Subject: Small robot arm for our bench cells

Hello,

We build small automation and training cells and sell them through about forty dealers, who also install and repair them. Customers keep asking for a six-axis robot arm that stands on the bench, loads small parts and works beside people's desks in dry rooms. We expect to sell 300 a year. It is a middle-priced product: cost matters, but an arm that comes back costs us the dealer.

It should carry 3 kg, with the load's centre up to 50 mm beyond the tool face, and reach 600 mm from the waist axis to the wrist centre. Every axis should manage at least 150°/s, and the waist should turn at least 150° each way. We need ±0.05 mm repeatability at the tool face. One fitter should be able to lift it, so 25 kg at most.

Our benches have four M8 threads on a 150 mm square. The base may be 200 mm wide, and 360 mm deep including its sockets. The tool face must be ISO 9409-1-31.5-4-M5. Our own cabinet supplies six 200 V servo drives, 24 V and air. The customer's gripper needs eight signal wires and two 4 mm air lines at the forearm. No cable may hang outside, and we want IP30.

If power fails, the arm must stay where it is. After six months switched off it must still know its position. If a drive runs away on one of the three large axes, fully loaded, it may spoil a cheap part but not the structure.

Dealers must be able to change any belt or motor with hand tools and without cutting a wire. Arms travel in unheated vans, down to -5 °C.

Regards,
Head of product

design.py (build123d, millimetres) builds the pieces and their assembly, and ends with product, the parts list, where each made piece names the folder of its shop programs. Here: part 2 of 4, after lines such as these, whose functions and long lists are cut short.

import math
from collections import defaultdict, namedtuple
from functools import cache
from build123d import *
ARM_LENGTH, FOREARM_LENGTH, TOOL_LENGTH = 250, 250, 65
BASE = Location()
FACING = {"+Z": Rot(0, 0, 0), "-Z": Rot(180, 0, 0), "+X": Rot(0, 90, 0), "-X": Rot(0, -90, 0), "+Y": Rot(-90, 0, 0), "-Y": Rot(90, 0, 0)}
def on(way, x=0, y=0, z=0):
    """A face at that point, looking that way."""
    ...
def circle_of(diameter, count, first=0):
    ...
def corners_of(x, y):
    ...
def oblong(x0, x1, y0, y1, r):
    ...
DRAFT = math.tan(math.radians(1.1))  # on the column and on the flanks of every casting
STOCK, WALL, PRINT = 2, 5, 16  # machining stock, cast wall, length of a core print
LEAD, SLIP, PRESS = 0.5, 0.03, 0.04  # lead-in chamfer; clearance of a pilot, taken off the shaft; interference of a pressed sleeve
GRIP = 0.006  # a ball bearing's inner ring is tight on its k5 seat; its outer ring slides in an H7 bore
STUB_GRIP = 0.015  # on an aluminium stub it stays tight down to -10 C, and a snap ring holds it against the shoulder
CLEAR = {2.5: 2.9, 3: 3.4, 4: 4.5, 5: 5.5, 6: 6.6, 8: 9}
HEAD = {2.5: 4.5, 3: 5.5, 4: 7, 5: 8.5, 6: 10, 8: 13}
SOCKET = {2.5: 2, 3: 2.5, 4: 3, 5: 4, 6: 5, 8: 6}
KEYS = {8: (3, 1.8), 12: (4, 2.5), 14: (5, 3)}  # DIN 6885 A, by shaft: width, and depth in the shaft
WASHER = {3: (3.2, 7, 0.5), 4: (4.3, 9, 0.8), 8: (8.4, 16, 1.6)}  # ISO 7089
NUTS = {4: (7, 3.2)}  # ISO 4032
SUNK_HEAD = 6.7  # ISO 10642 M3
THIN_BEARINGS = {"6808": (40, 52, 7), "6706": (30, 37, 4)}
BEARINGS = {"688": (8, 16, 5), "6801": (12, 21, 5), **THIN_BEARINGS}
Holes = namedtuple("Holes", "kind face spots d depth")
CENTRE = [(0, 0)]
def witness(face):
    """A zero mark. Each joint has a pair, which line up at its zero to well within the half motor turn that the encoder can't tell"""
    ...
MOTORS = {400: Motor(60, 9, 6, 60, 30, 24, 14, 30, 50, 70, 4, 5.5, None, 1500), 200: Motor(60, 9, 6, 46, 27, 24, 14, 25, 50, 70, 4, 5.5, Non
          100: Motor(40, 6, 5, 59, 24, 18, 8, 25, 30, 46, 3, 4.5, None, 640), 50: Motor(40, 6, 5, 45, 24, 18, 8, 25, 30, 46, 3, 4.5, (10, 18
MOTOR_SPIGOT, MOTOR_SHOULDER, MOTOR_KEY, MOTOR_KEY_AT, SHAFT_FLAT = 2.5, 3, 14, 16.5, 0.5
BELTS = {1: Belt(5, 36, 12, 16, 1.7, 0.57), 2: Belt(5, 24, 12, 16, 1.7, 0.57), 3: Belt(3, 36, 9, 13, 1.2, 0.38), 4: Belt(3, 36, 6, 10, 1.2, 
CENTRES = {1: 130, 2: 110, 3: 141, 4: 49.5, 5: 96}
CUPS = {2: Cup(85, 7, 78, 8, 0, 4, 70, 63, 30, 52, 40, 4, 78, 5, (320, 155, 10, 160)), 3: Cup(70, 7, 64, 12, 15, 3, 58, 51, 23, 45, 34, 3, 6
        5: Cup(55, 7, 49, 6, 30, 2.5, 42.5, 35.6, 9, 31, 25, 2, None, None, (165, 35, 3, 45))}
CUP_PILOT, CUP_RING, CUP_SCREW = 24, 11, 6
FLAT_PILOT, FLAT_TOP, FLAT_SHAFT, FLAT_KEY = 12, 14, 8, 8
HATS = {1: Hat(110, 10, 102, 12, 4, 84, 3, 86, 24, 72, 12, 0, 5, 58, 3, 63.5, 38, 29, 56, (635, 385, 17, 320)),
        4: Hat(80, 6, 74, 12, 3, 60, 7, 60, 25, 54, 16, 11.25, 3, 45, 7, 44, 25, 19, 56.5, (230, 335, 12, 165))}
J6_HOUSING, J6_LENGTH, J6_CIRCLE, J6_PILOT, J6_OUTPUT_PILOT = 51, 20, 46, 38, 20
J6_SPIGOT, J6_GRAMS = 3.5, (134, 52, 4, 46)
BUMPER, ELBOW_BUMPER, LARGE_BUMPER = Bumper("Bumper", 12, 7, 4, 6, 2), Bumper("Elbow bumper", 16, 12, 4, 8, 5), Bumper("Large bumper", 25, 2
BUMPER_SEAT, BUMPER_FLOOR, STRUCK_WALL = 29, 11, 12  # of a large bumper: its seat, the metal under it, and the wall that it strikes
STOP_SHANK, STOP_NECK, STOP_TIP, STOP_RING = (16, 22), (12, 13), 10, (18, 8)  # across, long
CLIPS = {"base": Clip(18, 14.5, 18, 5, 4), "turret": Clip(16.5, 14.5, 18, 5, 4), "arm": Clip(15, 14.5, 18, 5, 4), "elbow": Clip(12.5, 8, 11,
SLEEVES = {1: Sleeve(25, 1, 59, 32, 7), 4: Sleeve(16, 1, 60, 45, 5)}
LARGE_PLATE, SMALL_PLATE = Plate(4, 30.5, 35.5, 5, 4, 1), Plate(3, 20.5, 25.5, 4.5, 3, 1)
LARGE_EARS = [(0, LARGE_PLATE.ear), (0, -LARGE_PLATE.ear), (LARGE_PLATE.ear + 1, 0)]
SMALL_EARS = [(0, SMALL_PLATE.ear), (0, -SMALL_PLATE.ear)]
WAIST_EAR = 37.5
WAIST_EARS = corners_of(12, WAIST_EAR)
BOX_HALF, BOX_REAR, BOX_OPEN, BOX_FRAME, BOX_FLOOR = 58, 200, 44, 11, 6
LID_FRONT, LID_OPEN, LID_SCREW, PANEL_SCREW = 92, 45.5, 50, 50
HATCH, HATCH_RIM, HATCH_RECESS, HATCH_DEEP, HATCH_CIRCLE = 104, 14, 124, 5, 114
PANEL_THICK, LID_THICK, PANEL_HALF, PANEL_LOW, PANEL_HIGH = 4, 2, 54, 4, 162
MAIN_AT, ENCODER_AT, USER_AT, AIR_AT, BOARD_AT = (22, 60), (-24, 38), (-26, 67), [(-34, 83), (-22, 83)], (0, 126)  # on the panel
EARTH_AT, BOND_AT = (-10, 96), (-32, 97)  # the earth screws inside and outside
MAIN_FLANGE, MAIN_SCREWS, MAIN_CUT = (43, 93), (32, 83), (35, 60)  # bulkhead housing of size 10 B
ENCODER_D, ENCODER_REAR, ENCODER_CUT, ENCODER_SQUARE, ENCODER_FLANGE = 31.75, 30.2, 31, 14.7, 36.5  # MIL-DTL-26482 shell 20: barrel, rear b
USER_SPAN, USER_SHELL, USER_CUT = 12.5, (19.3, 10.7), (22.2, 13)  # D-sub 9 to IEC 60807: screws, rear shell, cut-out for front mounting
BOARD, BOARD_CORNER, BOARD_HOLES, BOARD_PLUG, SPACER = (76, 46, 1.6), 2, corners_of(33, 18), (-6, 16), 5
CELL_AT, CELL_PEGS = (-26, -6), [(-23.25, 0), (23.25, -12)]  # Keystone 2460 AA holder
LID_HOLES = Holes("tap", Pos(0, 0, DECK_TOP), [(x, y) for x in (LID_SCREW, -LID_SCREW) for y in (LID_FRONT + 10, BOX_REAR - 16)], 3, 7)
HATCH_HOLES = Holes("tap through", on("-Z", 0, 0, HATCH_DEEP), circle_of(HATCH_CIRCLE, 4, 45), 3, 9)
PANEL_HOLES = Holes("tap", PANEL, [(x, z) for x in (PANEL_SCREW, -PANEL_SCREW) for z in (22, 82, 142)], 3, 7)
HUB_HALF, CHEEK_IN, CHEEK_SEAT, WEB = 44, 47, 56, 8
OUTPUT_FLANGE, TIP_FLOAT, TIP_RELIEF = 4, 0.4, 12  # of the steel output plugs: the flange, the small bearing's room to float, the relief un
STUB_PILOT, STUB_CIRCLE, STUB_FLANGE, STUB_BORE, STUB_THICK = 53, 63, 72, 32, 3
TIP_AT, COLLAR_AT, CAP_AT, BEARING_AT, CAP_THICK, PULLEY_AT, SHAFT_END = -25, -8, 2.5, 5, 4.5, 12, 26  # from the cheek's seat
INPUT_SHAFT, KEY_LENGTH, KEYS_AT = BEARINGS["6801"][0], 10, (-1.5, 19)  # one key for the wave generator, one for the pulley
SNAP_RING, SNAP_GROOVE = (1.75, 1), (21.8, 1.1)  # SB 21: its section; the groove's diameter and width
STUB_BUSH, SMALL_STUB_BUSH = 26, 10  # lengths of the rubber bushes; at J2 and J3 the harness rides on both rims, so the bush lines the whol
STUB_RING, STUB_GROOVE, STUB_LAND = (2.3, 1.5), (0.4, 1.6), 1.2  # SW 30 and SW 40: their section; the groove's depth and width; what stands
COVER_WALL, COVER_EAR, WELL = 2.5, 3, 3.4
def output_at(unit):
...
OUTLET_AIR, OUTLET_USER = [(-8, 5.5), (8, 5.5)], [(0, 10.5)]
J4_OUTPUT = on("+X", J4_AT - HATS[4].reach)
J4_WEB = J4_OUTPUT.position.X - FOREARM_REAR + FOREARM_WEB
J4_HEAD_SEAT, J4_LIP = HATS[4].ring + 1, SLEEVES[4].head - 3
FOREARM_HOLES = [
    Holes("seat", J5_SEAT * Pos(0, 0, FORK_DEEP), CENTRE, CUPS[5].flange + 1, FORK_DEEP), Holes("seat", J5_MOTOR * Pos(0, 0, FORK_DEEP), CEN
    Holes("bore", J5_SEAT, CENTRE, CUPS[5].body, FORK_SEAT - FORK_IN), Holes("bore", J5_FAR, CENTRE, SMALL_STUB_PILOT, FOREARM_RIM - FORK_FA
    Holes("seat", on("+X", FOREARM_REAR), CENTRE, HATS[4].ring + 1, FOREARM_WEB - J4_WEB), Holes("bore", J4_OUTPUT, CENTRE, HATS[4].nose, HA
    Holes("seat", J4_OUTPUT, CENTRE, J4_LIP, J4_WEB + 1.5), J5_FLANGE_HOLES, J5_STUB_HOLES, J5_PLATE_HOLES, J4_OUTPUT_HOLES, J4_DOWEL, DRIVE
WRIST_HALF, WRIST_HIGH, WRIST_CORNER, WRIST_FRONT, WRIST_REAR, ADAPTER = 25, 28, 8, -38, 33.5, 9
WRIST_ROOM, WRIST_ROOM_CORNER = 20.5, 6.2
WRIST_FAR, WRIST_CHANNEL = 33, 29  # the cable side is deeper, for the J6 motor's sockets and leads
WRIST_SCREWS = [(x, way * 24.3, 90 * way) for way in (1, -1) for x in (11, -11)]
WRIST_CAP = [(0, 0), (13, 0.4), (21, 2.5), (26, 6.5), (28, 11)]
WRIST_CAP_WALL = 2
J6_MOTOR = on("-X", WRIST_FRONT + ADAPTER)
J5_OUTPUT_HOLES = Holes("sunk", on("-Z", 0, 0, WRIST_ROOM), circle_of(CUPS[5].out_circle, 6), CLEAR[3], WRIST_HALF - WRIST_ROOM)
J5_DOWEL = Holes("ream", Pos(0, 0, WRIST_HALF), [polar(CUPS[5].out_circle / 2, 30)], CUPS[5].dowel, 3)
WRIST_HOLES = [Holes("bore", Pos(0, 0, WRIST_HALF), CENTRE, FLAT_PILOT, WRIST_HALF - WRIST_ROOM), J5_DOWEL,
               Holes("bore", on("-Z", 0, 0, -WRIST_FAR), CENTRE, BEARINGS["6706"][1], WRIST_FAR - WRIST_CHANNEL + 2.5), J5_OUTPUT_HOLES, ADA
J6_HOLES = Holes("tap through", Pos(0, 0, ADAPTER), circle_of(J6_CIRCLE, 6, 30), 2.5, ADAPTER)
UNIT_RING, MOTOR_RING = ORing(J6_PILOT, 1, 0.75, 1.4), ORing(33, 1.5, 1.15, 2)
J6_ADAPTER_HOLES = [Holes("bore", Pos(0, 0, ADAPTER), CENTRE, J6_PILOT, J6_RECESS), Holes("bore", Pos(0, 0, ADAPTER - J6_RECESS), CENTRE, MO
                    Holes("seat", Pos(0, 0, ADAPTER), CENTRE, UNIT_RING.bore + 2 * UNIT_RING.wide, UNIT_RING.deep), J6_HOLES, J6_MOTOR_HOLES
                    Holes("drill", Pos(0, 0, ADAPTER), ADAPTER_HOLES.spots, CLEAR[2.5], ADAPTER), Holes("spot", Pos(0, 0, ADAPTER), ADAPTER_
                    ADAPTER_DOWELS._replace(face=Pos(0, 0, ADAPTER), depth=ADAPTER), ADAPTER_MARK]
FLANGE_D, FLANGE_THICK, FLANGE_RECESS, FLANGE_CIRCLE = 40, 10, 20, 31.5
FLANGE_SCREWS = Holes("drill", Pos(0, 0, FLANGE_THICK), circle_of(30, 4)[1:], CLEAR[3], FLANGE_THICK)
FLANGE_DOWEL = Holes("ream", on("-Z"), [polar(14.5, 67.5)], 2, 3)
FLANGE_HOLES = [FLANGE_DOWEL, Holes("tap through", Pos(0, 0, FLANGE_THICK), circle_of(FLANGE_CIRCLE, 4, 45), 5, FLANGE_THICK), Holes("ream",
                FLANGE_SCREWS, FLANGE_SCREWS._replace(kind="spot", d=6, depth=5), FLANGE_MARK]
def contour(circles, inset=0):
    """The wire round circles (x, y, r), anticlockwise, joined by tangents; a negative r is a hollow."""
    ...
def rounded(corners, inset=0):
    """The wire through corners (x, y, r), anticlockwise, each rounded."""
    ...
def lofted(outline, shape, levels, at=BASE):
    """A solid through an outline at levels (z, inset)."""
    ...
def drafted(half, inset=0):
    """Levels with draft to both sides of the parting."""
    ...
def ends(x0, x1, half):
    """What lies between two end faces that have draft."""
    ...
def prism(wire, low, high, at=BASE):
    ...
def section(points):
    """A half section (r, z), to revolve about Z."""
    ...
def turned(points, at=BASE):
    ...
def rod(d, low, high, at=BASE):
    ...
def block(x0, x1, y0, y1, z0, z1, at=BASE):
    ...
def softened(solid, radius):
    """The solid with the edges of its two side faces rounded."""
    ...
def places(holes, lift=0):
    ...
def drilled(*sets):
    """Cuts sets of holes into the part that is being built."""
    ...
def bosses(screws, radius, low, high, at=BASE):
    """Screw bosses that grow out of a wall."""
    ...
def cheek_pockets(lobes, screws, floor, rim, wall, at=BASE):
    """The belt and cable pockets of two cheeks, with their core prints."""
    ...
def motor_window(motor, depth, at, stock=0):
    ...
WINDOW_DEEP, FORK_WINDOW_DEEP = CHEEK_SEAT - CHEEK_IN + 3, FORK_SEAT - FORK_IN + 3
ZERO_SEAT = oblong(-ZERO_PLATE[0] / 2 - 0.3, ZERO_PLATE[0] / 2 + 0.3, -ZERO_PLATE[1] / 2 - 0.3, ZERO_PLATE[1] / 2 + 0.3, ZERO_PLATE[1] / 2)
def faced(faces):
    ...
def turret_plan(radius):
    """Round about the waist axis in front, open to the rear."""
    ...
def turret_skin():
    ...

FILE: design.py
@cache
def turret_core():
    with BuildPart() as core:
        add(softened(lofted(rounded, TURRET_SIDE, drafted(CHEEK_IN, WALL + 0.5)), 3))
        add(turret_plan(TURRET_NOSE - WALL - 0.5), mode=Mode.INTERSECT)
        add(lofted(rounded, oblong(-120, TURRET_REAR + PRINT, TURRET_FLOOR + TURRET_DECK, 350, 1), [(-50, 0.5), (0, -0.5), (50, 0.5)]), mode=Mode.INTERSECT)
        add(prism(rounded(oblong(-DOG[0] / 2, DOG[0] / 2, TURRET_FLOOR, DOG_LOW + DOG[1] - 1, 8)), DOG_FACE - 16, 80, FACING["-X"]), mode=Mode.SUBTRACT)
        add(prism(rounded(oblong(-20, 44, -20, BUMPER_FLOOR, 4)), NOSE_SIDE - 20, CHEEK_SEAT, NOSE_STOP), mode=Mode.SUBTRACT)
        add(prism(rounded(oblong(-20, 20, -STRUCK_WALL, 5, 4)), -CHEEK_SEAT, CHEEK_SEAT, Pos(*HUMP)), mode=Mode.SUBTRACT)
        add(cheek_pockets(TURRET_LOBES, TURRET_SCREWS, CHEEK_SEAT + 1.5, TURRET_RIM, WALL, CHEEK))
        add(motor_window(MOTORS[400], WINDOW_DEEP, J2_MOTOR, 1.5))
        add(prism(contour([(CENTRES[2], 0, 36), (76, -12, 21)]), -CHEEK_SEAT - 3, 4 - CHEEK_IN, CHEEK) & prism(rounded(TURRET_SIDE, WALL - 0.5), -70, 0))
        add(rod(CUPS[2].body - 2 * STOCK, CHEEK_IN - 1, CHEEK_SEAT + 3, CHEEK))
        add(rod(STUB_PILOT - 2 * STOCK, -CHEEK_SEAT - 3, -CHEEK_IN + 1, CHEEK))
    return core.part


def rim_faces(rim, box, frame=BASE):
    return [(frame * Pos(0, 0, rim), box), (frame * on("-Z", 0, 0, -rim), box)]


TURRET_FACES = [*rim_faces(TURRET_RIM, (-53, CENTRES[2] + 56, -56, 56), CHEEK), (TURRET_UNDER, (-80, 62, -59, 59)), (on("+X", TURRET_REAR), (-59, 59, 185, 308)), (on("-X", -DOG_FACE), (-22, 22, 185, 235))]


def make_turret():
    with BuildPart() as turret:
        add(turret_skin())
        add(turret_core(), mode=Mode.SUBTRACT)
        faced(TURRET_FACES)
        add(motor_window(MOTORS[400], WINDOW_DEEP, J2_MOTOR), mode=Mode.SUBTRACT)
        drilled(*TURRET_HOLES)
    return turret.part


@cache
def arm_skin():
    with BuildPart() as skin:
        add(softened(lofted(contour, ARM_HUB, drafted(HUB_HALF, 0.4)), 5))
        add(lofted(contour, ARM_LOBES, drafted(ARM_RIM + STOCK)))
        add(lofted(rounded, oblong(-14, 0, -7, 7, 1), drafted(7), FOLD_STOP))
        half, foot = LARGE_BUMPER.across / 2 + 1, HUMP_SIDE - BUMPER_SEAT / 2 + 1
        add(lofted(rounded, oblong(-half, half, -1.5, 22, 2), [(foot, 0), (0, foot * DRAFT)], HUMP_STOP))
        for stop, side in LUG_STOPS:
            add(lofted(rounded, [(x, side * y, r) for x, y, r in LUG_WEDGE][::side], [(LUG_END, 0.35), (-CHEEK_IN + 1, 0)], stop))
    return skin.part


def fork_notches(grown=0):
    return [lofted(rounded, oblong(half * DRAFT, 16, -length / 2, length / 2, 1), drafted(half + grown, -grown), place) for place, length, half in FORK_NOTCHES]


def arm_fork():
    """The gap between the cheeks, in which the elbow housing swings."""
    with BuildPart() as gap:
        with BuildSketch(Plane.XZ) as half:
            Polygon((0, -CHEEK_IN), (ARM_FORK, -CHEEK_IN), (ARM_FORK + 1, 0), (ARM_FORK, CHEEK_IN), (0, CHEEK_IN), align=None)
            fillet([v for v in half.vertices() if v.X > 1 and abs(v.Y) > 1], 4)
        revolve(axis=Axis.Z)
        add([notch.moved(Pos(-ARM_LENGTH, 0)) for notch in fork_notches()])
    return gap.part.moved(Pos(ARM_LENGTH, 0))


def hub_metal(unit):
    """What stays round the reducer and the support bearing, inside a hub's core."""
    web, seat, wall = output_at(unit) - WEB, output_flange(unit) / 2 + 1.5, unit.seal / 2 + 4.5
    return [turned([(0, web - 1.5), (seat, web - 1.5), (seat + 2.5, web + 2), (wall - 3, web + 4), (wall, web + 7), (wall, HUB_HALF), (0, HUB_HALF)]),
            turned([(0, -HUB_HALF), (35, -HUB_HALF), (31, 8 - HUB_HALF), (0, 8 - HUB_HALF)])]


def hub_prints(unit):
    near, far, floor = unit.seal / 2 - STOCK, BEARINGS["6808"][1] / 2 - STOCK, output_at(unit) + STOCK
    return [turned([(0, 10), (10, 10), (10, floor), (near, floor), (near + 0.4, HUB_HALF), (near - 0.2, HUB_HALF + PRINT), (0, HUB_HALF + PRINT)]),
            turned([(0, -HUB_HALF - PRINT), (far - 0.5, -HUB_HALF - PRINT), (far, -HUB_HALF), (far, 12 - HUB_HALF), (0, 12 - HUB_HALF)])]


@cache
def arm_core():
    with BuildPart() as core:
        add(softened(lofted(contour, ARM_HUB, drafted(HUB_HALF - WALL, WALL + 0.4)), 3))
        add(softened(lofted(contour, ARM_LOBES, drafted(CHEEK_IN, WALL)), 3))
        add(rod(2 * (ARM_FORK + WALL + 1), -60, 60, Pos(ARM_LENGTH, 0)), mode=Mode.SUBTRACT)
        add([*hub_metal(CUPS[2]), *fork_notches(WALL), rod(11, -13, -2, FOLD_BUMPER), *[rod(11, -11, -2, port.face) for port in GREASE_HOLES]], mode=Mode.SUBTRACT)
        add(prism(rounded(oblong(-20, 20, -STRUCK_WALL, 5, 4)), -CHEEK_SEAT, CHEEK_SEAT, Pos(NOSE_LEVER, ARM_BACK)), mode=Mode.SUBTRACT)
        add(prism(rounded(oblong(-20, 20, -8, BUMPER_FLOOR, 4)), -CHEEK_SEAT, HUMP_SIDE + 20, HUMP_STOP), mode=Mode.SUBTRACT)
        add(hub_prints(CUPS[2]))
        add(cheek_pockets(ARM_LOBES, ARM_SCREWS, CHEEK_SEAT + 1.5, ARM_RIM, WALL))
        add(motor_window(MOTORS[200], WINDOW_DEEP, J3_MOTOR, 1.5))
        add(prism(contour([(J3_MOTOR_AT, 0, 39), (J3_MOTOR_AT - 14, 16, 21)]), -CHEEK_SEAT - 3, 4 - CHEEK_IN))
        add(rod(CUPS[3].body - 2 * STOCK, CHEEK_IN - 1, CHEEK_SEAT + 3, Pos(ARM_LENGTH, 0)))
        add(rod(STUB_PILOT - 2 * STOCK, -CHEEK_SEAT - 3, -CHEEK_IN + 1, Pos(ARM_LENGTH, 0)))
    return core.part


ARM_GATE = -52  # the flat that is left where the gate is milled off
ARM_FACES = [*rim_faces(ARM_RIM, (57, ARM_LENGTH + 51, -52, 52)), (on("-X", ARM_GATE), (-30, 30, -12, 12))]


def make_upper_arm():
    with BuildPart() as arm:
        add(arm_skin())
        add(arm_fork(), mode=Mode.SUBTRACT)
        add(arm_core(), mode=Mode.SUBTRACT)
        faced(ARM_FACES)
        add([motor_window(MOTORS[200], WINDOW_DEEP, J3_MOTOR), prism(rounded(ZERO_SEAT), 0, STOCK, ARM_ZERO)], mode=Mode.SUBTRACT)
        drilled(*ARM_HOLES, *ARM_JIG)
    return arm.part


def elbow_section(top, past=0):
    """The housing from behind: upright flanks that run in to the keel under the J4 motor."""
    rise = past * (ELBOW_CREASE - ELBOW_LOW) / (HUB_HALF - ELBOW_KEEL)
    flank = [(ELBOW_KEEL - past, ELBOW_LOW - rise, 8), (HUB_HALF + past, ELBOW_CREASE + rise, 12), (HUB_HALF + past, top, 5)]
    return flank + [(-x, y, r) for x, y, r in flank[::-1]]


def elbow_shape(inset, rear):
    with BuildPart() as shape:
        add(softened(lofted(rounded, ELBOW_SIDE, drafted(HUB_HALF - inset, inset + 0.3)), 5 if not inset else 1.8))
        add(prism(rounded(elbow_section(60, 6), inset), -90, 90, FACING["+X"]), mode=Mode.INTERSECT)
        add(ends(-100, rear, HUB_HALF + 1), mode=Mode.INTERSECT)
    return shape.part


@cache
def elbow_skin():
    with BuildPart() as skin:
        add(elbow_shape(0, ELBOW_REAR + 1.5))
        add(rod(2 * NECK_R, 45, 90, FACING["-X"]) & ends(NECK_FACE - 1.5, 0, NECK_R + 1))
        add(lofted(rounded, SADDLE, [(SADDLE_END, 0.5), (-30, 0.1)], Pos(0, LUG_LEVER * math.sin(math.radians(LUG_TURN)))))
        add(lofted(rounded, oblong(-LUG_TO + 0.5, -LUG_FROM, -LUG_WIDE / 2, LUG_WIDE / 2, 3), [(LUG_END, 0.35), (SADDLE_END + 1, 0)], Rot(0, 0, -LUG_TURN)))
    return skin.part


@cache
def elbow_core():
    with BuildPart() as core:
        add(elbow_shape(4.2, ELBOW_REAR + PRINT))
        add(rod(2 * NECK_R - 8, 40, -J4_AT - J4_WALL, FACING["-X"]))
        add(rod(2 * NECK_R + 1, -J4_AT - J4_WALL, 90, FACING["-X"]), mode=Mode.SUBTRACT)
        add([*hub_metal(CUPS[3]), prism(rounded(oblong(-7, 7, -14, 17, 4)), -6, 0, ELBOW_CLIP)], mode=Mode.SUBTRACT)
        add(bosses(ELBOW_BACK_SCREWS, 4.5, -14, PRINT + 2, on("+X", ELBOW_REAR)), mode=Mode.SUBTRACT)
        add([prism(contour([(0, y, 4.8), (0, y * 1.7, 4.8)]), -30, 1.5, J4_PLATE_HOLES.face) & rod(400, -30, 0, J4_PLATE_HOLES.face) for _, y in SMALL_EARS], mode=Mode.SUBTRACT)
        add([rod(9, -5, 1.5, place) for place in places(J4_PLATE_HOLES)], mode=Mode.SUBTRACT)
        add(hub_prints(CUPS[3]))
        inner, outer = HATS[4].pilot / 2 - STOCK, HATS[4].flange / 2 - STOCK
        add(turned([(0, 45), (inner, 45), (inner, -J4_AT + 1.5), (outer, -J4_AT + 1.5), (outer, 120), (0, 120)], FACING["-X"]) & ends(NECK_FACE - PRINT, 0, NECK_R))
    return core.part


ELBOW_FACES = [(on("-X", NECK_FACE), (-46, 46, -46, 46)), (on("+X", ELBOW_REAR), (-47, 47, -81, 50))]


def make_elbow_housing():
    with BuildPart() as elbow:
        add(elbow_skin())
        add(elbow_core(), mode=Mode.SUBTRACT)
        faced(ELBOW_FACES)
        add(prism(rounded(ZERO_SEAT), 0, STOCK, ELBOW_ZERO), mode=Mode.SUBTRACT)
        drilled(*ELBOW_HOLES, J4_PLATE_HOLES)
    return elbow.part


def forearm_cone():
    radius, angle = FOREARM_CONE
    rise = math.tan(math.radians(angle))
    return turned([(0, -FOREARM_REAR - 5), (radius - 5 * rise, -FOREARM_REAR - 5), (radius + 60 * rise, 60 - FOREARM_REAR), (radius + 60 * rise, 320), (0, 320)], FACING["-X"])


@cache
def forearm_skin():
    with BuildPart() as skin:
        add(lofted(contour, FOREARM_SIDE, drafted(FOREARM_RIM + STOCK)))
        add(forearm_cone(), mode=Mode.INTERSECT)
        add(ends(-300, FOREARM_REAR + 1.5, FOREARM_RIM + STOCK + 1), mode=Mode.INTERSECT)
        add(lofted(rounded, oblong(-OUTLET[0] / 2, OUTLET[0] / 2, -10, STOCK - 0.5, 1), drafted(OUTLET[1] / 2), Pos(OUTLET_AT.position)))
    return skin.part


def forearm_fork():
    """The gap in which the wrist swings."""
    return prism(rounded(oblong(-FORK_FAR, FORK_IN, FORK_ROOT - 120, FORK_ROOT, 4)), -60, 60, FACING["+Y"] * Rot(0, 0, -90))


@cache
def forearm_core():
    with BuildPart() as core:
        add(softened(lofted(contour, FOREARM_SIDE, drafted(FORK_IN, WALL)), 2.5))
        add(prism(rounded(oblong(-FORK_IN - 1, FORK_IN + 1, FORK_ROOT + FORK_WALL, FOREARM_REAR - FOREARM_WEB - 1.5, 4)), -60, 60, FACING["+Y"] * Rot(0, 0, -90)), mode=Mode.INTERSECT)
        add(cheek_pockets(FOREARM_LOBES, FOREARM_SCREWS, FORK_SEAT + 1.5, FOREARM_RIM, 4))
        add(block(-300, FORK_ROOT + FORK_WALL, -50, 50, -FOREARM_RIM - STOCK, -FORK_IN - 1), mode=Mode.SUBTRACT)
        add(motor_window(MOTORS[50], FORK_WINDOW_DEEP, J5_WINDOW, 1.5))
        add(lofted(contour, [(J5_MOTOR.position.X, 0, 24), (-126, 0, 23.5)], [(-FORK_SEAT - 3, 0), (-FORK_IN + 3, 0)]))
        add(rod(CUPS[5].body - 2 * STOCK, -8, 3, J5_SEAT))
        add(rod(SMALL_STUB_PILOT - 2 * STOCK, -8, 3, J5_FAR))
    return core.part


FOREARM_FACES = [*rim_faces(FOREARM_RIM, (-290, -76, -44, 44)), (on("+X", FOREARM_REAR), (-47, 47, -42, 43)), (OUTLET_AT, (-23, 27, -24, 24))]
OUTLET_WAY = oblong(-16, 3, -12, 12, 5.5)


def make_forearm():
    with BuildPart() as forearm:
        add(forearm_skin())
        add(forearm_fork(), mode=Mode.SUBTRACT)
        add(forearm_core(), mode=Mode.SUBTRACT)
        faced(FOREARM_FACES)
        add([motor_window(MOTORS[50], FORK_WINDOW_DEEP, J5_WINDOW), prism(rounded(OUTLET_WAY), -9, 0, OUTLET_AT)], mode=Mode.SUBTRACT)
        drilled(*FOREARM_HOLES)
        add(rod(J4_HEAD_SEAT, -J4_WEB - 4, -J4_WEB, J4_OUTPUT), mode=Mode.SUBTRACT)
    return forearm.part


# ================================================================ moulded covers: each is what the cavity forms less what the core forms
def wells(screws, radius, low, high=30):
    """Scallops for the screw heads, open to the rim."""
    return [lofted(contour, [(0, 0, radius), (12, 0, radius)], [(low, 0), (high, (low - high) * DRAFT * 1.5)], Pos(x, y) * Rot(0, 0, way)) for x, y, way in screws]


def inner_levels(levels, wall):
    """The levels of a shell's inside."""
    shifted = [(-1, levels[0][1] + wall)]
    for before, here, after in zip(levels, levels[1:], [*levels[2:], (levels[-1][0], levels[-1][1] + 1)]):
        leans = [math.atan2(b[1] - a[1], b[0] - a[0]) for a, b in ((before, here), (here, after))]
        mean, reach = sum(leans) / 2, wall / math.cos((leans[1] - leans[0]) / 2)
        shifted.append((here[0] - reach * math.sin(mean), here[1] + reach * math.cos(mean)))
    return shifted


def eased(solid, radius):
    """The solid with its sharp edges above the rim rounded."""
    sides = defaultdict(list)
    for face in solid.faces():
        for edge in face.edges():
            sides[edge].append(face.normal_at(edge @ 0.5))
    return solid.fillet(radius, [edge for edge, normals in sides.items() if normals[0].get_angle(normals[-1]) > 20 and edge.bounding_box().max.Z > COVER_EAR + 0.1])


def cover_sides(outer, inner, screws, screw=3, wall=2, ease=True):
    well = WELL if screw == 3 else 2.6
    with BuildPart() as outside:
        add(outer)
        add(wells(screws, well, COVER_EAR), mode=Mode.SUBTRACT)
    with BuildPart() as inside:
        add(inner)
        add(wells(screws, well + wall - 0.1, -2), mode=Mode.SUBTRACT)
        add([rod(CLEAR[screw], -1, COVER_EAR, Pos(x, y)) for x, y, _ in screws])
    return outside.part, eased(inside.part, 0.8) if ease else inside.part


def bevelled_cover(lobes, levels, screws):
    outer = lofted(contour, lobes, levels)
    outer = outer.fillet(3, outer.faces().sort_by(Axis.Z)[-1].edges())
    return cover_sides(outer, eased(lofted(contour, lobes, inner_levels(levels, COVER_WALL)), 1.5), screws, ease=False)


@cache
def turret_cover_sides():
    return bevelled_cover(TURRET_LOBES, TURRET_COVER, TURRET_SCREWS)


@cache
def arm_cover_sides():
    return bevelled_cover(ARM_LOBES, ARM_COVER, ARM_SCREWS)


@cache
def forearm_cover_sides():
    def shape(wall):
        with BuildPart() as body:
            add(lofted(contour, FOREARM_LOBES, [(z - (z == 0 and wall > 0), inset + wall) for z, inset in FOREARM_COVER]))
            add(prism(rounded(FOREARM_COVER_SIDE, wall), -60, 60, FACING["-Y"]), mode=Mode.INTERSECT)
            add(prism(rounded(FOREARM_COVER_ROOF, wall), -300, -60, FACING["+X"] * Rot(0, 0, 90)), mode=Mode.INTERSECT)
        return body.part

    return cover_sides(shape(0), shape(COVER_WALL), FOREARM_SCREWS, ease=False)


@cache
def turret_back_sides():
    def shape(rows):
        return Solid.make_loft([rounded(oblong(-half, half, low, high, r)).moved(Pos(0, 0, z)) for z, low, high, half, r in rows], ruled=True)

    inner = [(z - drop, low + by, high - by, half - by, r - by) for (z, low, high, half, r), drop, by in zip(TURRET_BACK, (1, 1, COVER_WALL), (COVER_WALL, COVER_WALL, 1.2))]
    outer = shape(TURRET_BACK)
    return cover_sides(outer.fillet(3, outer.faces().sort_by(Axis.Z)[-1].edges()), shape(inner), TURRET_BACK_SCREWS)


@cache
def elbow_back_sides():
    def shape(wall):
        with BuildPart() as body:
            add(lofted(rounded, elbow_section(ELBOW_BACK_TOP), [(z - (z == 0 and wall > 0), inset + wall) for z, inset in ELBOW_BACK]))
            add(prism(rounded(ELBOW_BACK_SIDE, wall), -60, 60, FACING["-X"]), mode=Mode.INTERSECT)
        return body.part

    return cover_sides(shape(0), shape(COVER_WALL - 0.3), ELBOW_BACK_SCREWS, wall=1.6)

# The wrist's section from the front and from behind
WRIST_SECTION, WRIST_TAIL = [oblong(*sides, -WRIST_HIGH, WRIST_HIGH, WRIST_CORNER) for sides in ((-WRIST_FAR, WRIST_HALF), (-WRIST_HALF, WRIST_FAR))]


@cache
def wrist_cap_sides():
    return cover_sides(lofted(rounded, WRIST_TAIL, WRIST_CAP), lofted(rounded, WRIST_TAIL, inner_levels(WRIST_CAP, WRIST_CAP_WALL)), WRIST_SCREWS, 2.5, 1.5)


def shell(sides):
    with BuildPart() as cover:
        add(sides[0])
        add(sides[1], mode=Mode.SUBTRACT)
    return cover.part


def make_turret_cover():
    return shell(turret_cover_sides())


def make_arm_cover():
    return shell(arm_cover_sides())


def make_forearm_cover():
    return shell(forearm_cover_sides())


def make_turret_rear_cover():
    return shell(turret_back_sides())


def make_elbow_rear_cover():
    return shell(elbow_back_sides())


def make_wrist_cap():
    return shell(wrist_cap_sides())


# ================================================================ milled pieces
WRIST_BORE, WRIST_TAIL_BORE = [oblong(*sides, -WRIST_ROOM, WRIST_ROOM, WRIST_ROOM_CORNER) for sides in ((-WRIST_CHANNEL, WRIST_ROOM), (-WRIST_ROOM, WRIST_CHANNEL))]


def make_wrist_body():
    with BuildPart() as body:
        with BuildSketch(Plane(J6_MOTOR)):
            add(Face(rounded(WRIST_SECTION)))
            add(Face(rounded(WRIST_BORE)), mode=Mode.SUBTRACT)
        extrude(amount=WRIST_FRONT + ADAPTER - WRIST_REAR)
        drilled(*WRIST_HOLES)
    return body.part


def make_j6_adapter():
    with BuildPart() as adapter:
        with BuildSketch():
            add(Face(rounded(WRIST_SECTION)))
        extrude(amount=ADAPTER)
        with BuildSketch():
            Circle((MOTOR_RING.bore + MOTOR_RING.cord + MOTOR_RING.wide) / 2)
            Circle((MOTOR_RING.bore + MOTOR_RING.cord - MOTOR_RING.wide) / 2, mode=Mode.SUBTRACT)
        extrude(amount=MOTOR_RING.deep, mode=Mode.SUBTRACT)
        drilled(*J6_ADAPTER_HOLES)
    return adapter.part


OUTLET_CORNER, OUTLET_EDGE, OUTLET_ROOM_CORNER = 6, 4, 3.2
OUTLET_SEAM, OUTLET_STEP = 8, 0.5  # the front, which carries the fittings, is set back all round
OUTLET_NOSE = oblong(OUTLET_STEP - OUTLET[1] / 2, OUTLET[1] / 2 - OUTLET_STEP, -OUTLET_EDGE - 1, OUTLET[2] - OUTLET_STEP, OUTLET_EDGE)
OUTLET_WALL = (OUTLET[0] - OUTLET_ROOM[0]) / 2
OUTLET_FIXING = Holes("drill", Pos(0, 0, OUTLET[2]), OUTLET_SCREWS, CLEAR[3], OUTLET[2])
OUTLET_BLOCK_HOLES = [OUTLET_FIXING, OUTLET_FIXING._replace(kind="spot", d=6, depth=8), Holes("tap through", OUTLET_FRONT, OUTLET_AIR, 5, OUTLET_WALL + 1), Holes("tap through", OUTLET_FRONT, OUTLET_USER, 8, OUTLET_WALL)]


def make_outlet_block():
    with BuildPart() as outlet:
        with BuildSketch():
            RectangleRounded(*OUTLET[:2], OUTLET_CORNER)
        extrude(amount=OUTLET[2])
        fillet(outlet.faces().sort_by(Axis.Z)[-1].edges(), OUTLET_EDGE)
        with BuildSketch():
            RectangleRounded(*OUTLET_ROOM[:2], OUTLET_ROOM_CORNER)
        extrude(amount=OUTLET_ROOM[2], mode=Mode.SUBTRACT)
        with BuildSketch(Plane(OUTLET_FRONT)):
            Rectangle(2 * OUTLET[1], 2 * OUTLET[1])
            add(Face(rounded(OUTLET_NOSE)), mode=Mode.SUBTRACT)
        extrude(amount=-OUTLET_SEAM, mode=Mode.SUBTRACT)
        drilled(*OUTLET_BLOCK_HOLES)
    return outlet.part


DOG_FIXING = Holes("drill", Pos(0, 0, DOG[2]), [(x, y - DOG_LOW) for x, y in DOG_SCREWS], CLEAR[5], DOG[2])
DOG_SIDE = [(DOG_TIP[0] / 2, 0, 1), (DOG_TIP[0] / 2, DOG_TIP[1], 2.2), (DOG[0] / 2, DOG_TIP[1], 3), (DOG[0] / 2, DOG[1], 6)]
DOG_OUTLINE = DOG_SIDE + [(-x, y, r) for x, y, r in DOG_SIDE[::-1]]
STOP_DOG_HOLES = [DOG_FIXING, DOG_FIXING._replace(kind="spot", d=9, depth=5), Holes("ream", DOG_FIXING.face, [(x, y - DOG_LOW) for x, y in DOG_PINS], DOG_DOWELS.d, DOG[2]), witness(Pos(0, 3, DOG[2]))]


def make_stop_dog():
    with BuildPart() as dog:
        extrude(Face(rounded(DOG_OUTLINE)), amount=DOG[2], dir=(0, 0, 1))
        drilled(*STOP_DOG_HOLES)
    return dog.part


# ================================================================ turned pieces
def input_shaft_profile(stock=0):
    """stock: what is left on the three seats for grinding."""
    tip, seat, slip = [d / 2 + stock for d in (BEARINGS["688"][0] + GRIP, BEARINGS["6801"][0] + GRIP, BEARINGS["6801"][0] - SLIP)]
    shoulder, neck, collar = TIP_AT + BEARINGS["688"][2], BEARINGS["688"][0] / 2 + 1.2, BEARINGS["6801"][0] / 2 + 1.5
    return [(0, TIP_AT), (tip - LEAD, TIP_AT), (tip, TIP_AT + LEAD), (tip, shoulder), (neck, shoulder), (neck, COLLAR_AT - 3), (collar, COLLAR_AT - 3),
            (collar, COLLAR_AT), (seat, COLLAR_AT), (seat, PULLEY_AT - 1.5), (slip, PULLEY_AT - 0.5), (slip, SHAFT_END - LEAD), (slip - LEAD, SHAFT_END), (0, SHAFT_END)]


def make_key(shaft, length):
    width = KEYS[shaft][0]
    with BuildPart() as key:
        with BuildSketch(Plane.YZ):
            SlotOverall(length, width, rotation=90)
        extrude(amount=width)
    return key.part


def key_seat(shaft, z):
    """Where a key lies in its shaft."""
    return Pos(shaft / 2 - KEYS[shaft][1], 0, z)


def key_top(shaft):
    return shaft / 2 - KEYS[shaft][1] + KEYS[shaft][0]


def hub_keyway(shaft, low, high):
    return block(0, key_top(shaft) + 0.2, -KEYS[shaft][0] / 2, KEYS[shaft][0] / 2, low, high)


def make_input_shaft():
    with BuildPart() as shaft:
        revolve(section(input_shaft_profile()), Axis.Z)
        add([make_key(INPUT_SHAFT, KEY_LENGTH).moved(key_seat(INPUT_SHAFT, z)) for z in KEYS_AT], mode=Mode.SUBTRACT)
    return shaft.part


def output_plug_profile(unit):
    """Its spigot centres hub and reducer, its flange spreads the screws' load over the casting, and the input shaft's small bearing floats in its bore, whose floor keeps it on its seat."""
    spigot, rim, bore, top = (CUP_PILOT - SLIP) / 2, output_flange(unit) / 2, BEARINGS["688"][1] / 2, WEB + CUP_RING
    floor, relief = WEB + unit.reach + TIP_AT - TIP_FLOAT, TIP_RELIEF / 2
    return [(0, floor - 1), (relief, floor - 1), (relief, floor), (bore, floor), (bore, top - LEAD), (bore + LEAD, top), (spigot - LEAD, top), (spigot, top - LEAD), (spigot, 0), (rim, 0), (rim, -OUTPUT_FLANGE), (0, -OUTPUT_FLANGE)]


def output_plug_holes(unit):
    return output_holes(unit)._replace(face=on("-Z", 0, 0, -OUTPUT_FLANGE), depth=OUTPUT_FLANGE)


def output_plug(unit):
    with BuildPart() as plug:
        revolve(section(output_plug_profile(unit)), Axis.Z)
        drilled(output_plug_holes(unit))
    return plug.part


def make_j2_output_plug():
    return output_plug(CUPS[2])


def make_j3_output_plug():
    return output_plug(CUPS[3])


def cap_profile(unit):
    """The input shaft's locating bearing lies between the cap's lip and a snap ring."""
    _, outside, width = BEARINGS["6801"]
    pilot, seat, top = unit.cup / 2 + 0.5 - SLIP / 2, outside / 2, unit.thick + CAP_THICK
    return [(seat + LEAD, CAP_AT), (pilot - LEAD, CAP_AT), (pilot, CAP_AT + LEAD), (pilot, unit.thick), (unit.flange / 2, unit.thick), (unit.flange / 2, top - LEAD), (unit.flange / 2 - LEAD, top),
            (seat - 1.5, top), (seat - 1.5, BEARING_AT + width), (seat, BEARING_AT + width), (seat, CAP_AT + LEAD)]


def cap_holes(unit):
    return Holes("drill", Pos(0, 0, unit.thick + CAP_THICK), circle_of(unit.circle, unit.count, unit.first), CLEAR[unit.screw], CAP_THICK)


def input_cap(unit):
    with BuildPart() as cap:
        revolve(section(cap_profile(unit)), Axis.Z)
        add(rod(SNAP_GROOVE[0], BEARING_AT - SNAP_GROOVE[1], BEARING_AT), mode=Mode.SUBTRACT)
        drilled(cap_holes(unit))
    return cap.part


def make_j2_input_cap():
    return input_cap(CUPS[2])


def make_j3_input_cap():
    return input_cap(CUPS[3])


# flange, pilot, its length, gap to the hub, bearing, bore, screw circle, screw
Stub = namedtuple("Stub", "flange pilot deep gap bearing bore circle screw bush")
LARGE_STUB = Stub(STUB_FLANGE, STUB_PILOT, CHEEK_SEAT - CHEEK_IN, CHEEK_IN - HUB_HALF, "6808", STUB_BORE, STUB_CIRCLE, 4, STUB_BUSH)
SMALL_STUB = Stub(SMALL_STUB_FLANGE, SMALL_STUB_PILOT, FOREARM_RIM - FORK_FAR, FORK_FAR - WRIST_FAR, "6706", SMALL_STUB_BORE, SMALL_STUB_CIRCLE, 2.5, SMALL_STUB_BUSH)


def stub_groove(stub):
    """The snap ring's groove: its diameter, and its wall at the bearing."""
    inside, _, width = BEARINGS[stub.bearing]
    return inside - 2 * STUB_GROOVE[0], -stub.deep - stub.gap - width


def stub_profile(stub):
    inside, outside, _ = BEARINGS[stub.bearing]
    pilot, journal, bore, shoulder = (stub.pilot - SLIP) / 2, (inside + STUB_GRIP) / 2, stub.bore / 2, inside / 2 + (outside - inside) / 7
    start, end = -stub.deep - stub.gap, stub_groove(stub)[1] - STUB_GROOVE[1] - STUB_LAND
    return [(bore + LEAD, end), (journal - LEAD, end), (journal, end + LEAD), (journal, start), (shoulder, start), (shoulder, -stub.deep), (pilot - LEAD, -stub.deep), (pilot, LEAD - stub.deep), (pilot, 0),
            (stub.flange / 2, 0), (stub.flange / 2, STUB_THICK), (bore + 2, STUB_THICK), (bore, STUB_THICK - 2), (bore, end + LEAD)]


def stub_holes(stub):
    return Holes("drill", Pos(0, 0, STUB_THICK), circle_of(stub.circle, 4, 45), CLEAR[stub.screw], STUB_THICK)


def jacking_holes(stub):
    return Holes("tap through", Pos(0, 0, STUB_THICK), circle_of(stub.circle, 2, 90), stub.screw, STUB_THICK)


def support_stub(stub):
    groove, wall = stub_groove(stub)
    with BuildPart() as part:
        revolve(section(stub_profile(stub)), Axis.Z)
        revolve(section([(r, z) for r, z, _ in oblong(groove / 2, stub.pilot / 2, wall - STUB_GROOVE[1], wall, 0)]), Axis.Z, mode=Mode.SUBTRACT)
        drilled(stub_holes(stub), jacking_holes(stub))
    return part.part


def make_support_stub():
    return support_stub(LARGE_STUB)


def make_wrist_stub():
    return support_stub(SMALL_STUB)


def sleeve_profile(joint):
    """A sleeve's head is pressed into the link that turns, against a lip."""
    sleeve = SLEEVES[joint]
    bore, tube, head, end, top = sleeve.bore / 2, sleeve.bore / 2 + sleeve.wall, (sleeve.head + PRESS) / 2, -sleeve.length, sleeve.deep
    return [(bore + LEAD, end), (tube, end), (tube, 0), (head, 0), (head, top - LEAD), (head - LEAD, top), (bore + 1.5, top), (bore, top - 1.5), (bore, end + LEAD)]


def cable_sleeve(joint):
    with BuildPart() as sleeve:
        revolve(section(sleeve_profile(joint)), Axis.Z)
    return sleeve.part


def make_j1_sleeve():
    return cable_sleeve(1)


def make_j4_sleeve():
    return cable_sleeve(4)


def stop_pin_profile():
    shank, neck, tip, end, top = (STOP_SHANK[0] + PRESS) / 2, STOP_NECK[0] / 2, STOP_TIP / 2, -STOP_SHANK[1], STOP_NECK[1] + STOP_RING[1]
    return [(0, top), (tip - LEAD, top), (tip, top - LEAD), (tip, STOP_NECK[1]), (neck, STOP_NECK[1]), (neck, shank - neck), (shank, 0), (shank, end + LEAD), (shank - LEAD, end), (0, end)]


def make_stop_pin():
    with BuildPart() as pin:
        revolve(section(stop_pin_profile()), Axis.Z)
    return pin.part


def flange_profile():
    rim, recess, pilot = FLANGE_D / 2, FLANGE_RECESS / 2, J6_OUTPUT_PILOT / 2
    return [(0, 1.5), (pilot, 1.5), (pilot, LEAD), (pilot + LEAD, 0), (rim - LEAD, 0), (rim, LEAD), (rim, FLANGE_THICK - LEAD), (rim - LEAD, FLANGE_THICK),
            (recess + LEAD, FLANGE_THICK), (recess, FLANGE_THICK - LEAD), (recess, FLANGE_THICK - 6), (0, FLANGE_THICK - 6)]


def make_tool_flange():
    with BuildPart() as flange:
        revolve(section(flange_profile()), Axis.Z)
        drilled(*FLANGE_HOLES)
    return flange.part


# ================================================================ laser-cut pieces: outline, thickness, round holes (x, y, d), slots (x, y, width, travel), windows
Flat = namedtuple("Flat", "outline thick holes slots windows", defaults=[()])


def round_holes(spots, d):
    return [(x, y, d) for x, y in spots]


def motor_flat(outline, plate, motor, ears):
    return Flat(outline, plate.thick, [(0, 0, motor.pilot + 0.2)], [(x, y, CLEAR[plate.screw], plate.travel) for x, y in ears])


def motor_tapped(plate, motor):
    return Holes("tap through", Pos(0, 0, plate.thick), circle_of(motor.circle, 4, 45), motor.screw, plate.thick)


def eared(plate, motor, nose):
    corner = motor.corner - 2
    reach = plate.half - corner
    side = [(reach, reach, corner), (plate.travel, plate.ear, plate.round), (-plate.travel, plate.ear, plate.round), (-reach, reach, corner)]
    return contour([*nose, *side, *[(x, -y, r) for x, y, r in side[::-1]]])


def stadium(length, width):
    return contour([((width - length) / 2, 0, width / 2), ((length - width) / 2, 0, width / 2)])


def d_shape(width, high, r=2.1):
    """The D of a D-sub connector: its sides lean 10 degrees."""
    x, y = width / 2 - r, high / 2 - r
    narrow = x - 2 * y * math.tan(math.radians(10))
    return contour([(-narrow, -y, r), (narrow, -y, r), (x, y, r), (-x, y, r)])


BASE_CLIP_HOLE = Holes("drill", HATCH_HOLES.face, [(-CLIPS["base"].foot, 0)], CLEAR[CLIPS["base"].screw], LID_THICK)
MAIN_WINDOW = rounded(oblong(-MAIN_CUT[0] / 2, MAIN_CUT[0] / 2, -MAIN_CUT[1] / 2, MAIN_CUT[1] / 2, 2))
FLATS = {
    "large": motor_flat(eared(LARGE_PLATE, MOTORS[400], [(LARGE_EARS[2][0] + LARGE_PLATE.travel, 0, LARGE_PLATE.round)]), LARGE_PLATE, MOTORS[400], LARGE_EARS),
    "small": motor_flat(eared(SMALL_PLATE, MOTORS[50], []), SMALL_PLATE, MOTORS[50], SMALL_EARS),
    "waist": motor_flat(rounded(oblong(-31, 31, -WAIST_EAR - 5, WAIST_EAR + 5, 3)), LARGE_PLATE, MOTORS[400], WAIST_EARS),
    "bottom": Flat(Wire.make_circle(HATCH_RECESS / 2 - 0.5), LID_THICK, round_holes(BASE_CLIP_HOLE.spots, BASE_CLIP_HOLE.d) + round_holes(HATCH_HOLES.spots, CLEAR[3]), []),
    "lid": Flat(rounded(oblong(-PANEL_HALF, PANEL_HALF, LID_FRONT + 1, BOX_REAR, 4)), LID_THICK, round_holes(LID_HOLES.spots, CLEAR[3]), []),
    "panel": Flat(rounded(oblong(-PANEL_HALF - 1, PANEL_HALF + 1, PANEL_LOW, PANEL_HIGH, 4)), PANEL_THICK, [*round_holes(PANEL_HOLES.spots, CLEAR[3]), (*ENCODER_AT, ENCODER_CUT)], [],
                  [MAIN_WINDOW.moved(Pos(*MAIN_AT)), d_shape(*USER_CUT).moved(Pos(*USER_AT))]),
    "zero": Flat(stadium(*ZERO_PLATE[:2]), ZERO_PLATE[2], round_holes(ZERO_SCREWS, CLEAR[2.5]), [])}
PANEL_OUT = Pos(0, 0, PANEL_THICK)
MAIN_HOLES = Holes("tap through", PANEL_OUT * Pos(*MAIN_AT), corners_of(MAIN_SCREWS[0] / 2, MAIN_SCREWS[1] / 2), 4, PANEL_THICK)
ENCODER_HOLES = Holes("tap through", PANEL_OUT * Pos(*ENCODER_AT), corners_of(ENCODER_SQUARE, ENCODER_SQUARE), 3, PANEL_THICK)
USER_HOLES = Holes("tap through", PANEL_OUT * Pos(*USER_AT), [(USER_SPAN, 0), (-USER_SPAN, 0)], 3, PANEL_THICK)
AIR_HOLES = Holes("tap through", PANEL_OUT, AIR_AT, 5, PANEL_THICK)
PANEL_TAPPED = [MAIN_HOLES, ENCODER_HOLES, USER_HOLES, AIR_HOLES, Holes("tap through", PANEL_OUT, [EARTH_AT, BOND_AT], 4, PANEL_THICK), Holes("tap through", PANEL_OUT * Pos(*BOARD_AT), BOARD_HOLES, 3, PANEL_THICK)]
LARGE_TAPPED, SMALL_TAPPED = motor_tapped(LARGE_PLATE, MOTORS[400]), motor_tapped(SMALL_PLATE, MOTORS[50])
ZERO_TICK = (0.15, 5, 0.3)


def flat_piece(flat, *tapped):
    with BuildPart() as plate:
        with BuildSketch():
            add(Face(flat.outline))
            for x, y, d in flat.holes:
                with Locations((x, y)):
                    Circle(d / 2, mode=Mode.SUBTRACT)
            for x, y, width, travel in flat.slots:
                with Locations((x, y)):
                    SlotCenterToCenter(2 * travel, width, mode=Mode.SUBTRACT)
            for window in flat.windows:
                add(Face(window), mode=Mode.SUBTRACT)
        extrude(amount=flat.thick)
        drilled(*tapped)
    return plate.part


def make_large_motor_plate():
    return flat_piece(FLATS["large"], LARGE_TAPPED)


def make_small_motor_plate():
    return flat_piece(FLATS["small"], SMALL_TAPPED)


def make_j1_motor_plate():
    return flat_piece(FLATS["waist"], LARGE_TAPPED)


def make_bottom_plate():
    return flat_piece(FLATS["bottom"])


def make_box_lid():
    return flat_piece(FLATS["lid"])


def make_connector_plate():
    return flat_piece(FLATS["panel"], *PANEL_TAPPED)


def make_zero_plate():
    width, length, deep = ZERO_TICK
    with BuildPart() as plate:
        add(flat_piece(FLATS["zero"]))
        add(block(-width / 2, width / 2, -length / 2, length / 2, ZERO_PLATE[2] - deep, ZERO_PLATE[2]), mode=Mode.SUBTRACT)
    return plate.part


def make_battery_board():
    return flat_piece(Flat(rounded(oblong(-BOARD[0] / 2, BOARD[0] / 2, -BOARD[1] / 2, BOARD[1] / 2, BOARD_CORNER)), BOARD[2], round_holes(BOARD_HOLES, 3.2) + round_holes(CELL_PEGS, 2.65), []))


# ================================================================ bought pieces
def revolved(points, *holes):
    with BuildPart() as part:
        revolve(section(points), Axis.Z)
        drilled(*holes)
    return part.part


def ring(inside, outside, low, high):
    return revolved([(inside / 2, low), (outside / 2, low), (outside / 2, high), (inside / 2, high)])


def hexagon(across, low, high):
    return prism(Wire.make_polygon(circle_of(across / math.cos(math.radians(30)), 6)), low, high)


def make_screw(standard, d, length):
    r, head, tip = d / 2, HEAD[d] / 2, d * 0.12
    shank = [(0, -length), (r - tip, -length), (r, tip - length)]
    top, heads, key = {"ISO4762": (d, [(r, 0), (head, 0), (head, 0.9 * d), (head - 0.1 * d, d)], SOCKET[d]),
                       "ISO7380": (0.55 * d, [(r, 0), (0.95 * d, 0), (0.95 * d, 0.1 * d), (0.75 * d, 0.36 * d), (0.42 * d, 0.55 * d)], 0.62 * d),
                       "ISO10642": (0, [(r, r - SUNK_HEAD / 2), (SUNK_HEAD / 2, 0)], 2), "ISO4026": (0, [(r, 0)], d / 2)}[standard]
    with BuildPart() as screw:
        revolve(section([*shank, *heads, (0, top)]), Axis.Z)
        add(hexagon(key, top - (0.55 if standard == "ISO4762" else 0.4) * d, top), mode=Mode.SUBTRACT)
    return screw.part


def make_washer(d):
    return ring(*WASHER[d][:2], 0, WASHER[d][2])


def make_dowel(d, length):
    r, end = d / 2, d / 10
    return revolved([(0, 0), (r - end, 0), (r, end), (r, length - end), (r - end, length), (0, length)])


def make_nut(d):
    across, high = NUTS[d]
    with BuildPart() as nut:
        add(hexagon(across, 0, high))
        add(rod(d, 0, high), mode=Mode.SUBTRACT)
    return nut.part


def make_snap_ring(inside, width, thick):
    with BuildPart() as clip:
        add(ring(inside, inside + 2 * width, -thick, 0))
        add(block(0, inside, -2.5, 2.5, -thick, 0), mode=Mode.SUBTRACT)
    return clip.part


def make_bearing_ring(name, outer):
    inside, outside, width = BEARINGS[name]
    split, ball = inside + 0.32 * (outside - inside), 0.15 * (outside - inside)
    with BuildPart() as part:
        add(ring(split + 0.4, outside, 0, width) if outer else ring(inside, split, 0, width))
        if name in THIN_BEARINGS:
            with Locations((0, 0, width / 2)):
                Torus((inside + outside) / 4, ball + 0.05 * outer, mode=Mode.SUBTRACT if outer else Mode.ADD)
    return part.part


def make_lip_seal(shaft, bore, width):
    """As sold: the rubber rim is 0.3 over the bore, the lip 0.6 under the shaft."""
    r, rim, lip = shaft / 2, bore / 2, width - 3
    return revolved([(rim - 0.3, 0), (rim + 0.15, 1), (rim + 0.15, width), (r + 1, width), (r - 0.3, lip), (r + 0.8, lip - 1), (r + 1.8, width - 1.2), (rim - 0.8, width - 1.2), (rim - 0.8, 0)])


O_RING = 1.5


def o_ring_bore(unit):
    return unit.cup + 3


def make_o_ring(bore, cord):
    with BuildPart() as seal:
        Torus((bore + cord) / 2, cord / 2)
    return seal.part


def race(r, z, size):
    """A diamond of crossed rollers."""
    return [(r - size, z), (r, z - size), (r + size, z), (r, z + size)]


def make_rollers(r, z, size):
    return revolved(race(r, z, size))


def raced(points, rollers, play, *holes):
    """A reducer's ring, with the vee in which the rollers run."""
    with BuildPart() as part:
        revolve(section(points), Axis.Z)
        revolve(section(race(*rollers[:2], rollers[2] + play)), Axis.Z, mode=Mode.SUBTRACT)
        drilled(*holes)
    return part.part


def wave_generator(cup, low, high, hub):
    """Plug and thin ball bearing, on a hub given from its upper end round the bore to its lower end."""
    r = cup / 2 - 0.8
    return revolved([*hub, (r - 5, low + 1), (r - 5, low), (r - 3.5, low), (r - 3.5, low + 1), (r - 1, low + 1), (r - 1, low), (r, low), (r, high), (r - 1, high), (r - 1, high - 1), (r - 3.5, high - 1), (r - 3.5, high), (r - 5, high), (r - 5, high - 1)])


CUP_LIP = CAP_AT - 1


def cup_rollers(unit):
    return unit.output / 2 + 0.1, 6 - unit.reach, 2


def cup_tapped(unit):
    return Holes("tap through", on("-Z", 0, 0, -unit.reach), output_holes(unit).spots, CUP_SCREW, CUP_RING - 1)


def flange_holes(unit, first):
    return Holes("drill", Pos(0, 0, unit.thick), circle_of(unit.circle, unit.count, first), CLEAR[unit.screw], unit.thick)


def make_cup_spline(unit):
    cup, body, out, end, web, groove = unit.cup / 2 + 0.5, (unit.body - SLIP) / 2, unit.output / 2 + 0.2, 2 - unit.reach, CUP_RING - unit.reach, (o_ring_bore(unit) + O_RING) / 2
    return raced([(cup, unit.thick), (groove - 1, unit.thick), (groove - 1, unit.thick - 1.2), (groove + 1, unit.thick - 1.2), (groove + 1, unit.thick), (unit.flange / 2, unit.thick), (unit.flange / 2, 0), (body, 0),
                  (body, end + 1), (body - 1, end), (out, end), (out, web), (cup + 0.5, web), (cup + 0.5, COLLAR_AT), (cup, COLLAR_AT)], cup_rollers(unit), 0, flange_holes(unit, unit.first))


def make_cup_flexspline(unit):
    cup, bore, out, face, web = unit.cup / 2, CUP_PILOT / 2, unit.output / 2, -unit.reach, CUP_RING - unit.reach
    return raced([(bore, face + LEAD), (bore + LEAD, face), (out, face), (out, web), (15, web), (15, web + 1), (cup, web + 1), (cup, CUP_LIP), (cup - 0.6, CUP_LIP), (cup - 0.6, web + 1.6), (bore, web + 1.6)],
                 cup_rollers(unit), 0.04, cup_tapped(unit), output_dowel(unit)._replace(face=Pos(0, 0, face + 6), depth=6))


def make_cup_generator(unit):
    bore = INPUT_SHAFT / 2
    with BuildPart() as generator:
        add(wave_generator(unit.cup, COLLAR_AT + 1, CUP_LIP, [(10, CUP_LIP - 1), (10, CUP_LIP), (7.3, CUP_LIP), (7.3, BEARING_AT), (bore, BEARING_AT), (bore, COLLAR_AT), (10, COLLAR_AT), (10, COLLAR_AT + 2)]))
        add(hub_keyway(INPUT_SHAFT, COLLAR_AT, BEARING_AT), mode=Mode.SUBTRACT)
    return generator.part


FLAT_ROLLERS = (CUPS[5].output / 2 + 0.1, 2.8 - CUPS[5].reach, 1.3)
FLAT_TAPPED = Holes("tap through", on("-Z", 0, 0, -CUPS[5].reach), J5_OUTPUT_HOLES.spots, 3, 4.5)
FLAT_RUN, FLAT_KEY_AT = FLAT_SHAFT / 2 + 1, J5_PULLEY - FORK_SEAT + BELTS[5].pulley / 2


def make_flat_spline():
    unit = CUPS[5]
    cup, body, out, shaft, end = unit.cup / 2 + 0.3, (unit.body - SLIP) / 2, unit.output / 2 + 0.2, FLAT_RUN + 0.02, 1 - unit.reach
    return raced([(shaft, FLAT_TOP), (body, FLAT_TOP), (body, unit.thick), (unit.flange / 2, unit.thick), (unit.flange / 2, 0), (body, 0), (body, end), (out, end), (out, -4.5), (cup, -4.5), (cup, 8.5), (shaft, 8.5)],
                 FLAT_ROLLERS, 0, flange_holes(unit, unit.first))


def make_flat_flexspline():
    cup, pilot, out, shaft, face = CUPS[5].cup / 2, (FLAT_PILOT - SLIP) / 2, CUPS[5].output / 2, FLAT_SHAFT / 2 + 0.02, -CUPS[5].reach
    return raced([(0, face - 2), (pilot, face - 2), (pilot, face), (out, face), (out, -4.5), (7, -4.5), (7, -4), (cup, -4), (cup, 8), (cup - 0.5, 8), (cup - 0.5, -3.4), (shaft, -3.4), (shaft, -8), (0, -8)],
                 FLAT_ROLLERS, 0.04, FLAT_TAPPED, J5_DOWEL._replace(face=Pos(0, 0, face + 4), depth=4))


def make_flat_generator():
    shaft, start = FLAT_SHAFT / 2, J5_PULLEY - FORK_SEAT
    end = start + BELTS[5].pulley
    with BuildPart() as generator:
        add(wave_generator(CUPS[5].cup, 3, 8, [(7, 7), (7, 8.45), (FLAT_RUN, 8.45), (FLAT_RUN, start), (shaft, start), (shaft, end), (0, end), (0, -7.5), (shaft, -7.5), (shaft, -3.35), (7, -3.35), (7, 4)]))
        add(make_key(FLAT_SHAFT, FLAT_KEY).moved(key_seat(FLAT_SHAFT, FLAT_KEY_AT)), mode=Mode.SUBTRACT)
    return generator.part


def hat_rollers(unit):
    return unit.ring / 2 + 0.1, unit.thick / 2 + 0.5, 2


def hat_plate(unit):
    """Where the inner ring's end plate begins."""
    return unit.reach - 2 * unit.ring_screw - 1


def hat_tapped(unit):
    return Holes("tap", Pos(0, 0, unit.reach), circle_of(unit.ring_circle, unit.ring_count, unit.ring_first), unit.ring_screw, 2 * unit.ring_screw + 1)


def make_hat_flexspline(unit, first):
    cup, pilot, rim, shaft, inner = unit.cup / 2, (unit.pilot - SLIP) / 2, (unit.flange - SLIP) / 2, unit.shaft / 2 + 1.02, unit.ring / 2 + 0.2
    return raced([(shaft, -unit.deep), (pilot - LEAD, -unit.deep), (pilot, LEAD - unit.deep), (pilot, 0), (rim, 0), (rim, unit.thick), (inner, unit.thick), (inner, 0.5), (cup, 0.5),
                  (cup, hat_plate(unit) - 1), (cup - 0.6, hat_plate(unit) - 1), (cup - 0.6, 0), (shaft, 0)], hat_rollers(unit), 0, flange_holes(unit, first))


def make_hat_spline(unit, dowel):
    cup, rim, shaft, nose, end = unit.cup / 2 + 0.3, (unit.ring - SLIP) / 2, unit.shaft / 2 + 1.02, (unit.nose - SLIP) / 2, unit.reach + unit.proud
    return raced([(cup, 1), (rim, 1), (rim, unit.reach - LEAD), (rim - LEAD, unit.reach), (nose, unit.reach), (nose, end - LEAD), (nose - LEAD, end), (shaft, end), (shaft, hat_plate(unit)), (cup, hat_plate(unit))],
                 hat_rollers(unit), 0.04, hat_tapped(unit), dowel._replace(face=Pos(0, 0, unit.reach), depth=6))


def make_hat_generator(unit, low, high, seat, flats):
    """seat: from where to where the hollow shaft is turned down for its pulley. flats: the two ways in which its flats look."""
    run, bore, top = unit.shaft / 2 + 1, unit.bore / 2, hat_plate(unit)
    with BuildPart() as generator:
        add(wave_generator(unit.cup, top - 7, top - 1, [(run + 1.5, top - 2), (run + 1.5, top - 0.05), (run, top - 0.05), (run, high), (bore, high), (bore, low), (run, low), (run, 0.05), (run + 1.5, 0.05), (run + 1.5, top - 6)]))
        add(ring(unit.shaft, 2 * run + 1, *seat), mode=Mode.SUBTRACT)
        add([block(unit.shaft / 2 - SHAFT_FLAT, run, -run, run, *seat, Rot(0, 0, angle)) for angle in flats], mode=Mode.SUBTRACT)
    return generator.part


J6_OUTPUT, J6_CUP, J6_HUB = TOOL_LENGTH + WRIST_FRONT - FLANGE_THICK, 35.6, 8
J6_FLUTE, J6_FLUTE_DEEP, J6_FLUTE_FROM = 12, 2, 3  # between the screws
J6_SET_SCREW = Holes("tap through", on("+X", J6_HUB, 0, 9), CENTRE, 3, 3.5)
J6_ROLLERS = (FLANGE_D / 2 - 1.4, J6_OUTPUT - 3.5, 1.5)
J6_TAPPED = Holes("tap through", Pos(0, 0, J6_OUTPUT), FLANGE_SCREWS.spots, 3, 6)


def make_j6_spline():
    rim, cup, pilot, out = J6_HOUSING / 2, J6_CUP / 2 + 0.3, (J6_PILOT - SLIP) / 2, J6_ROLLERS[0] + 0.1
    with BuildPart() as housing:
        add(raced([(cup, -J6_SPIGOT), (pilot - LEAD, -J6_SPIGOT), (pilot, LEAD - J6_SPIGOT), (pilot, 0), (rim, 0), (rim, J6_LENGTH - LEAD), (rim - LEAD, J6_LENGTH), (FLANGE_D / 2 + 0.3, J6_LENGTH),
                   (FLANGE_D / 2 + 0.3, J6_OUTPUT - 0.5), (out, J6_OUTPUT - 0.5), (out, J6_OUTPUT - 7), (cup, J6_OUTPUT - 7)],
                  J6_ROLLERS, 0, Holes("drill", Pos(0, 0, J6_LENGTH), J6_HOLES.spots, CLEAR[2.5], J6_LENGTH)))
        with BuildSketch(Plane.XY.offset(J6_FLUTE_FROM)):
            with PolarLocations(rim - J6_FLUTE_DEEP + J6_FLUTE / 2, len(J6_HOLES.spots)):
                Circle(J6_FLUTE / 2)
        extrude(amount=J6_LENGTH, mode=Mode.SUBTRACT)
    return housing.part


def make_j6_flexspline():
    cup, pilot, out, web = J6_CUP / 2, (J6_OUTPUT_PILOT - SLIP) / 2, J6_ROLLERS[0] - 0.1, J6_OUTPUT - 6
    return raced([(0, J6_OUTPUT + 1.2), (pilot, J6_OUTPUT + 1.2), (pilot, J6_OUTPUT), (out, J6_OUTPUT), (out, web), (10, web), (10, web - 1), (cup, web - 1), (cup, 0), (cup - 0.5, 0), (cup - 0.5, web - 1.6),
                  (J6_HUB + 0.5, web - 1.6), (J6_HUB + 0.5, web + 2), (6, web + 2), (6, J6_OUTPUT - 0.3), (0, J6_OUTPUT - 0.3)],
                 J6_ROLLERS, 0.04, J6_TAPPED, Holes("ream", Pos(0, 0, J6_OUTPUT), [(x, -y) for x, y in FLANGE_DOWEL.spots], FLANGE_DOWEL.d, 4))
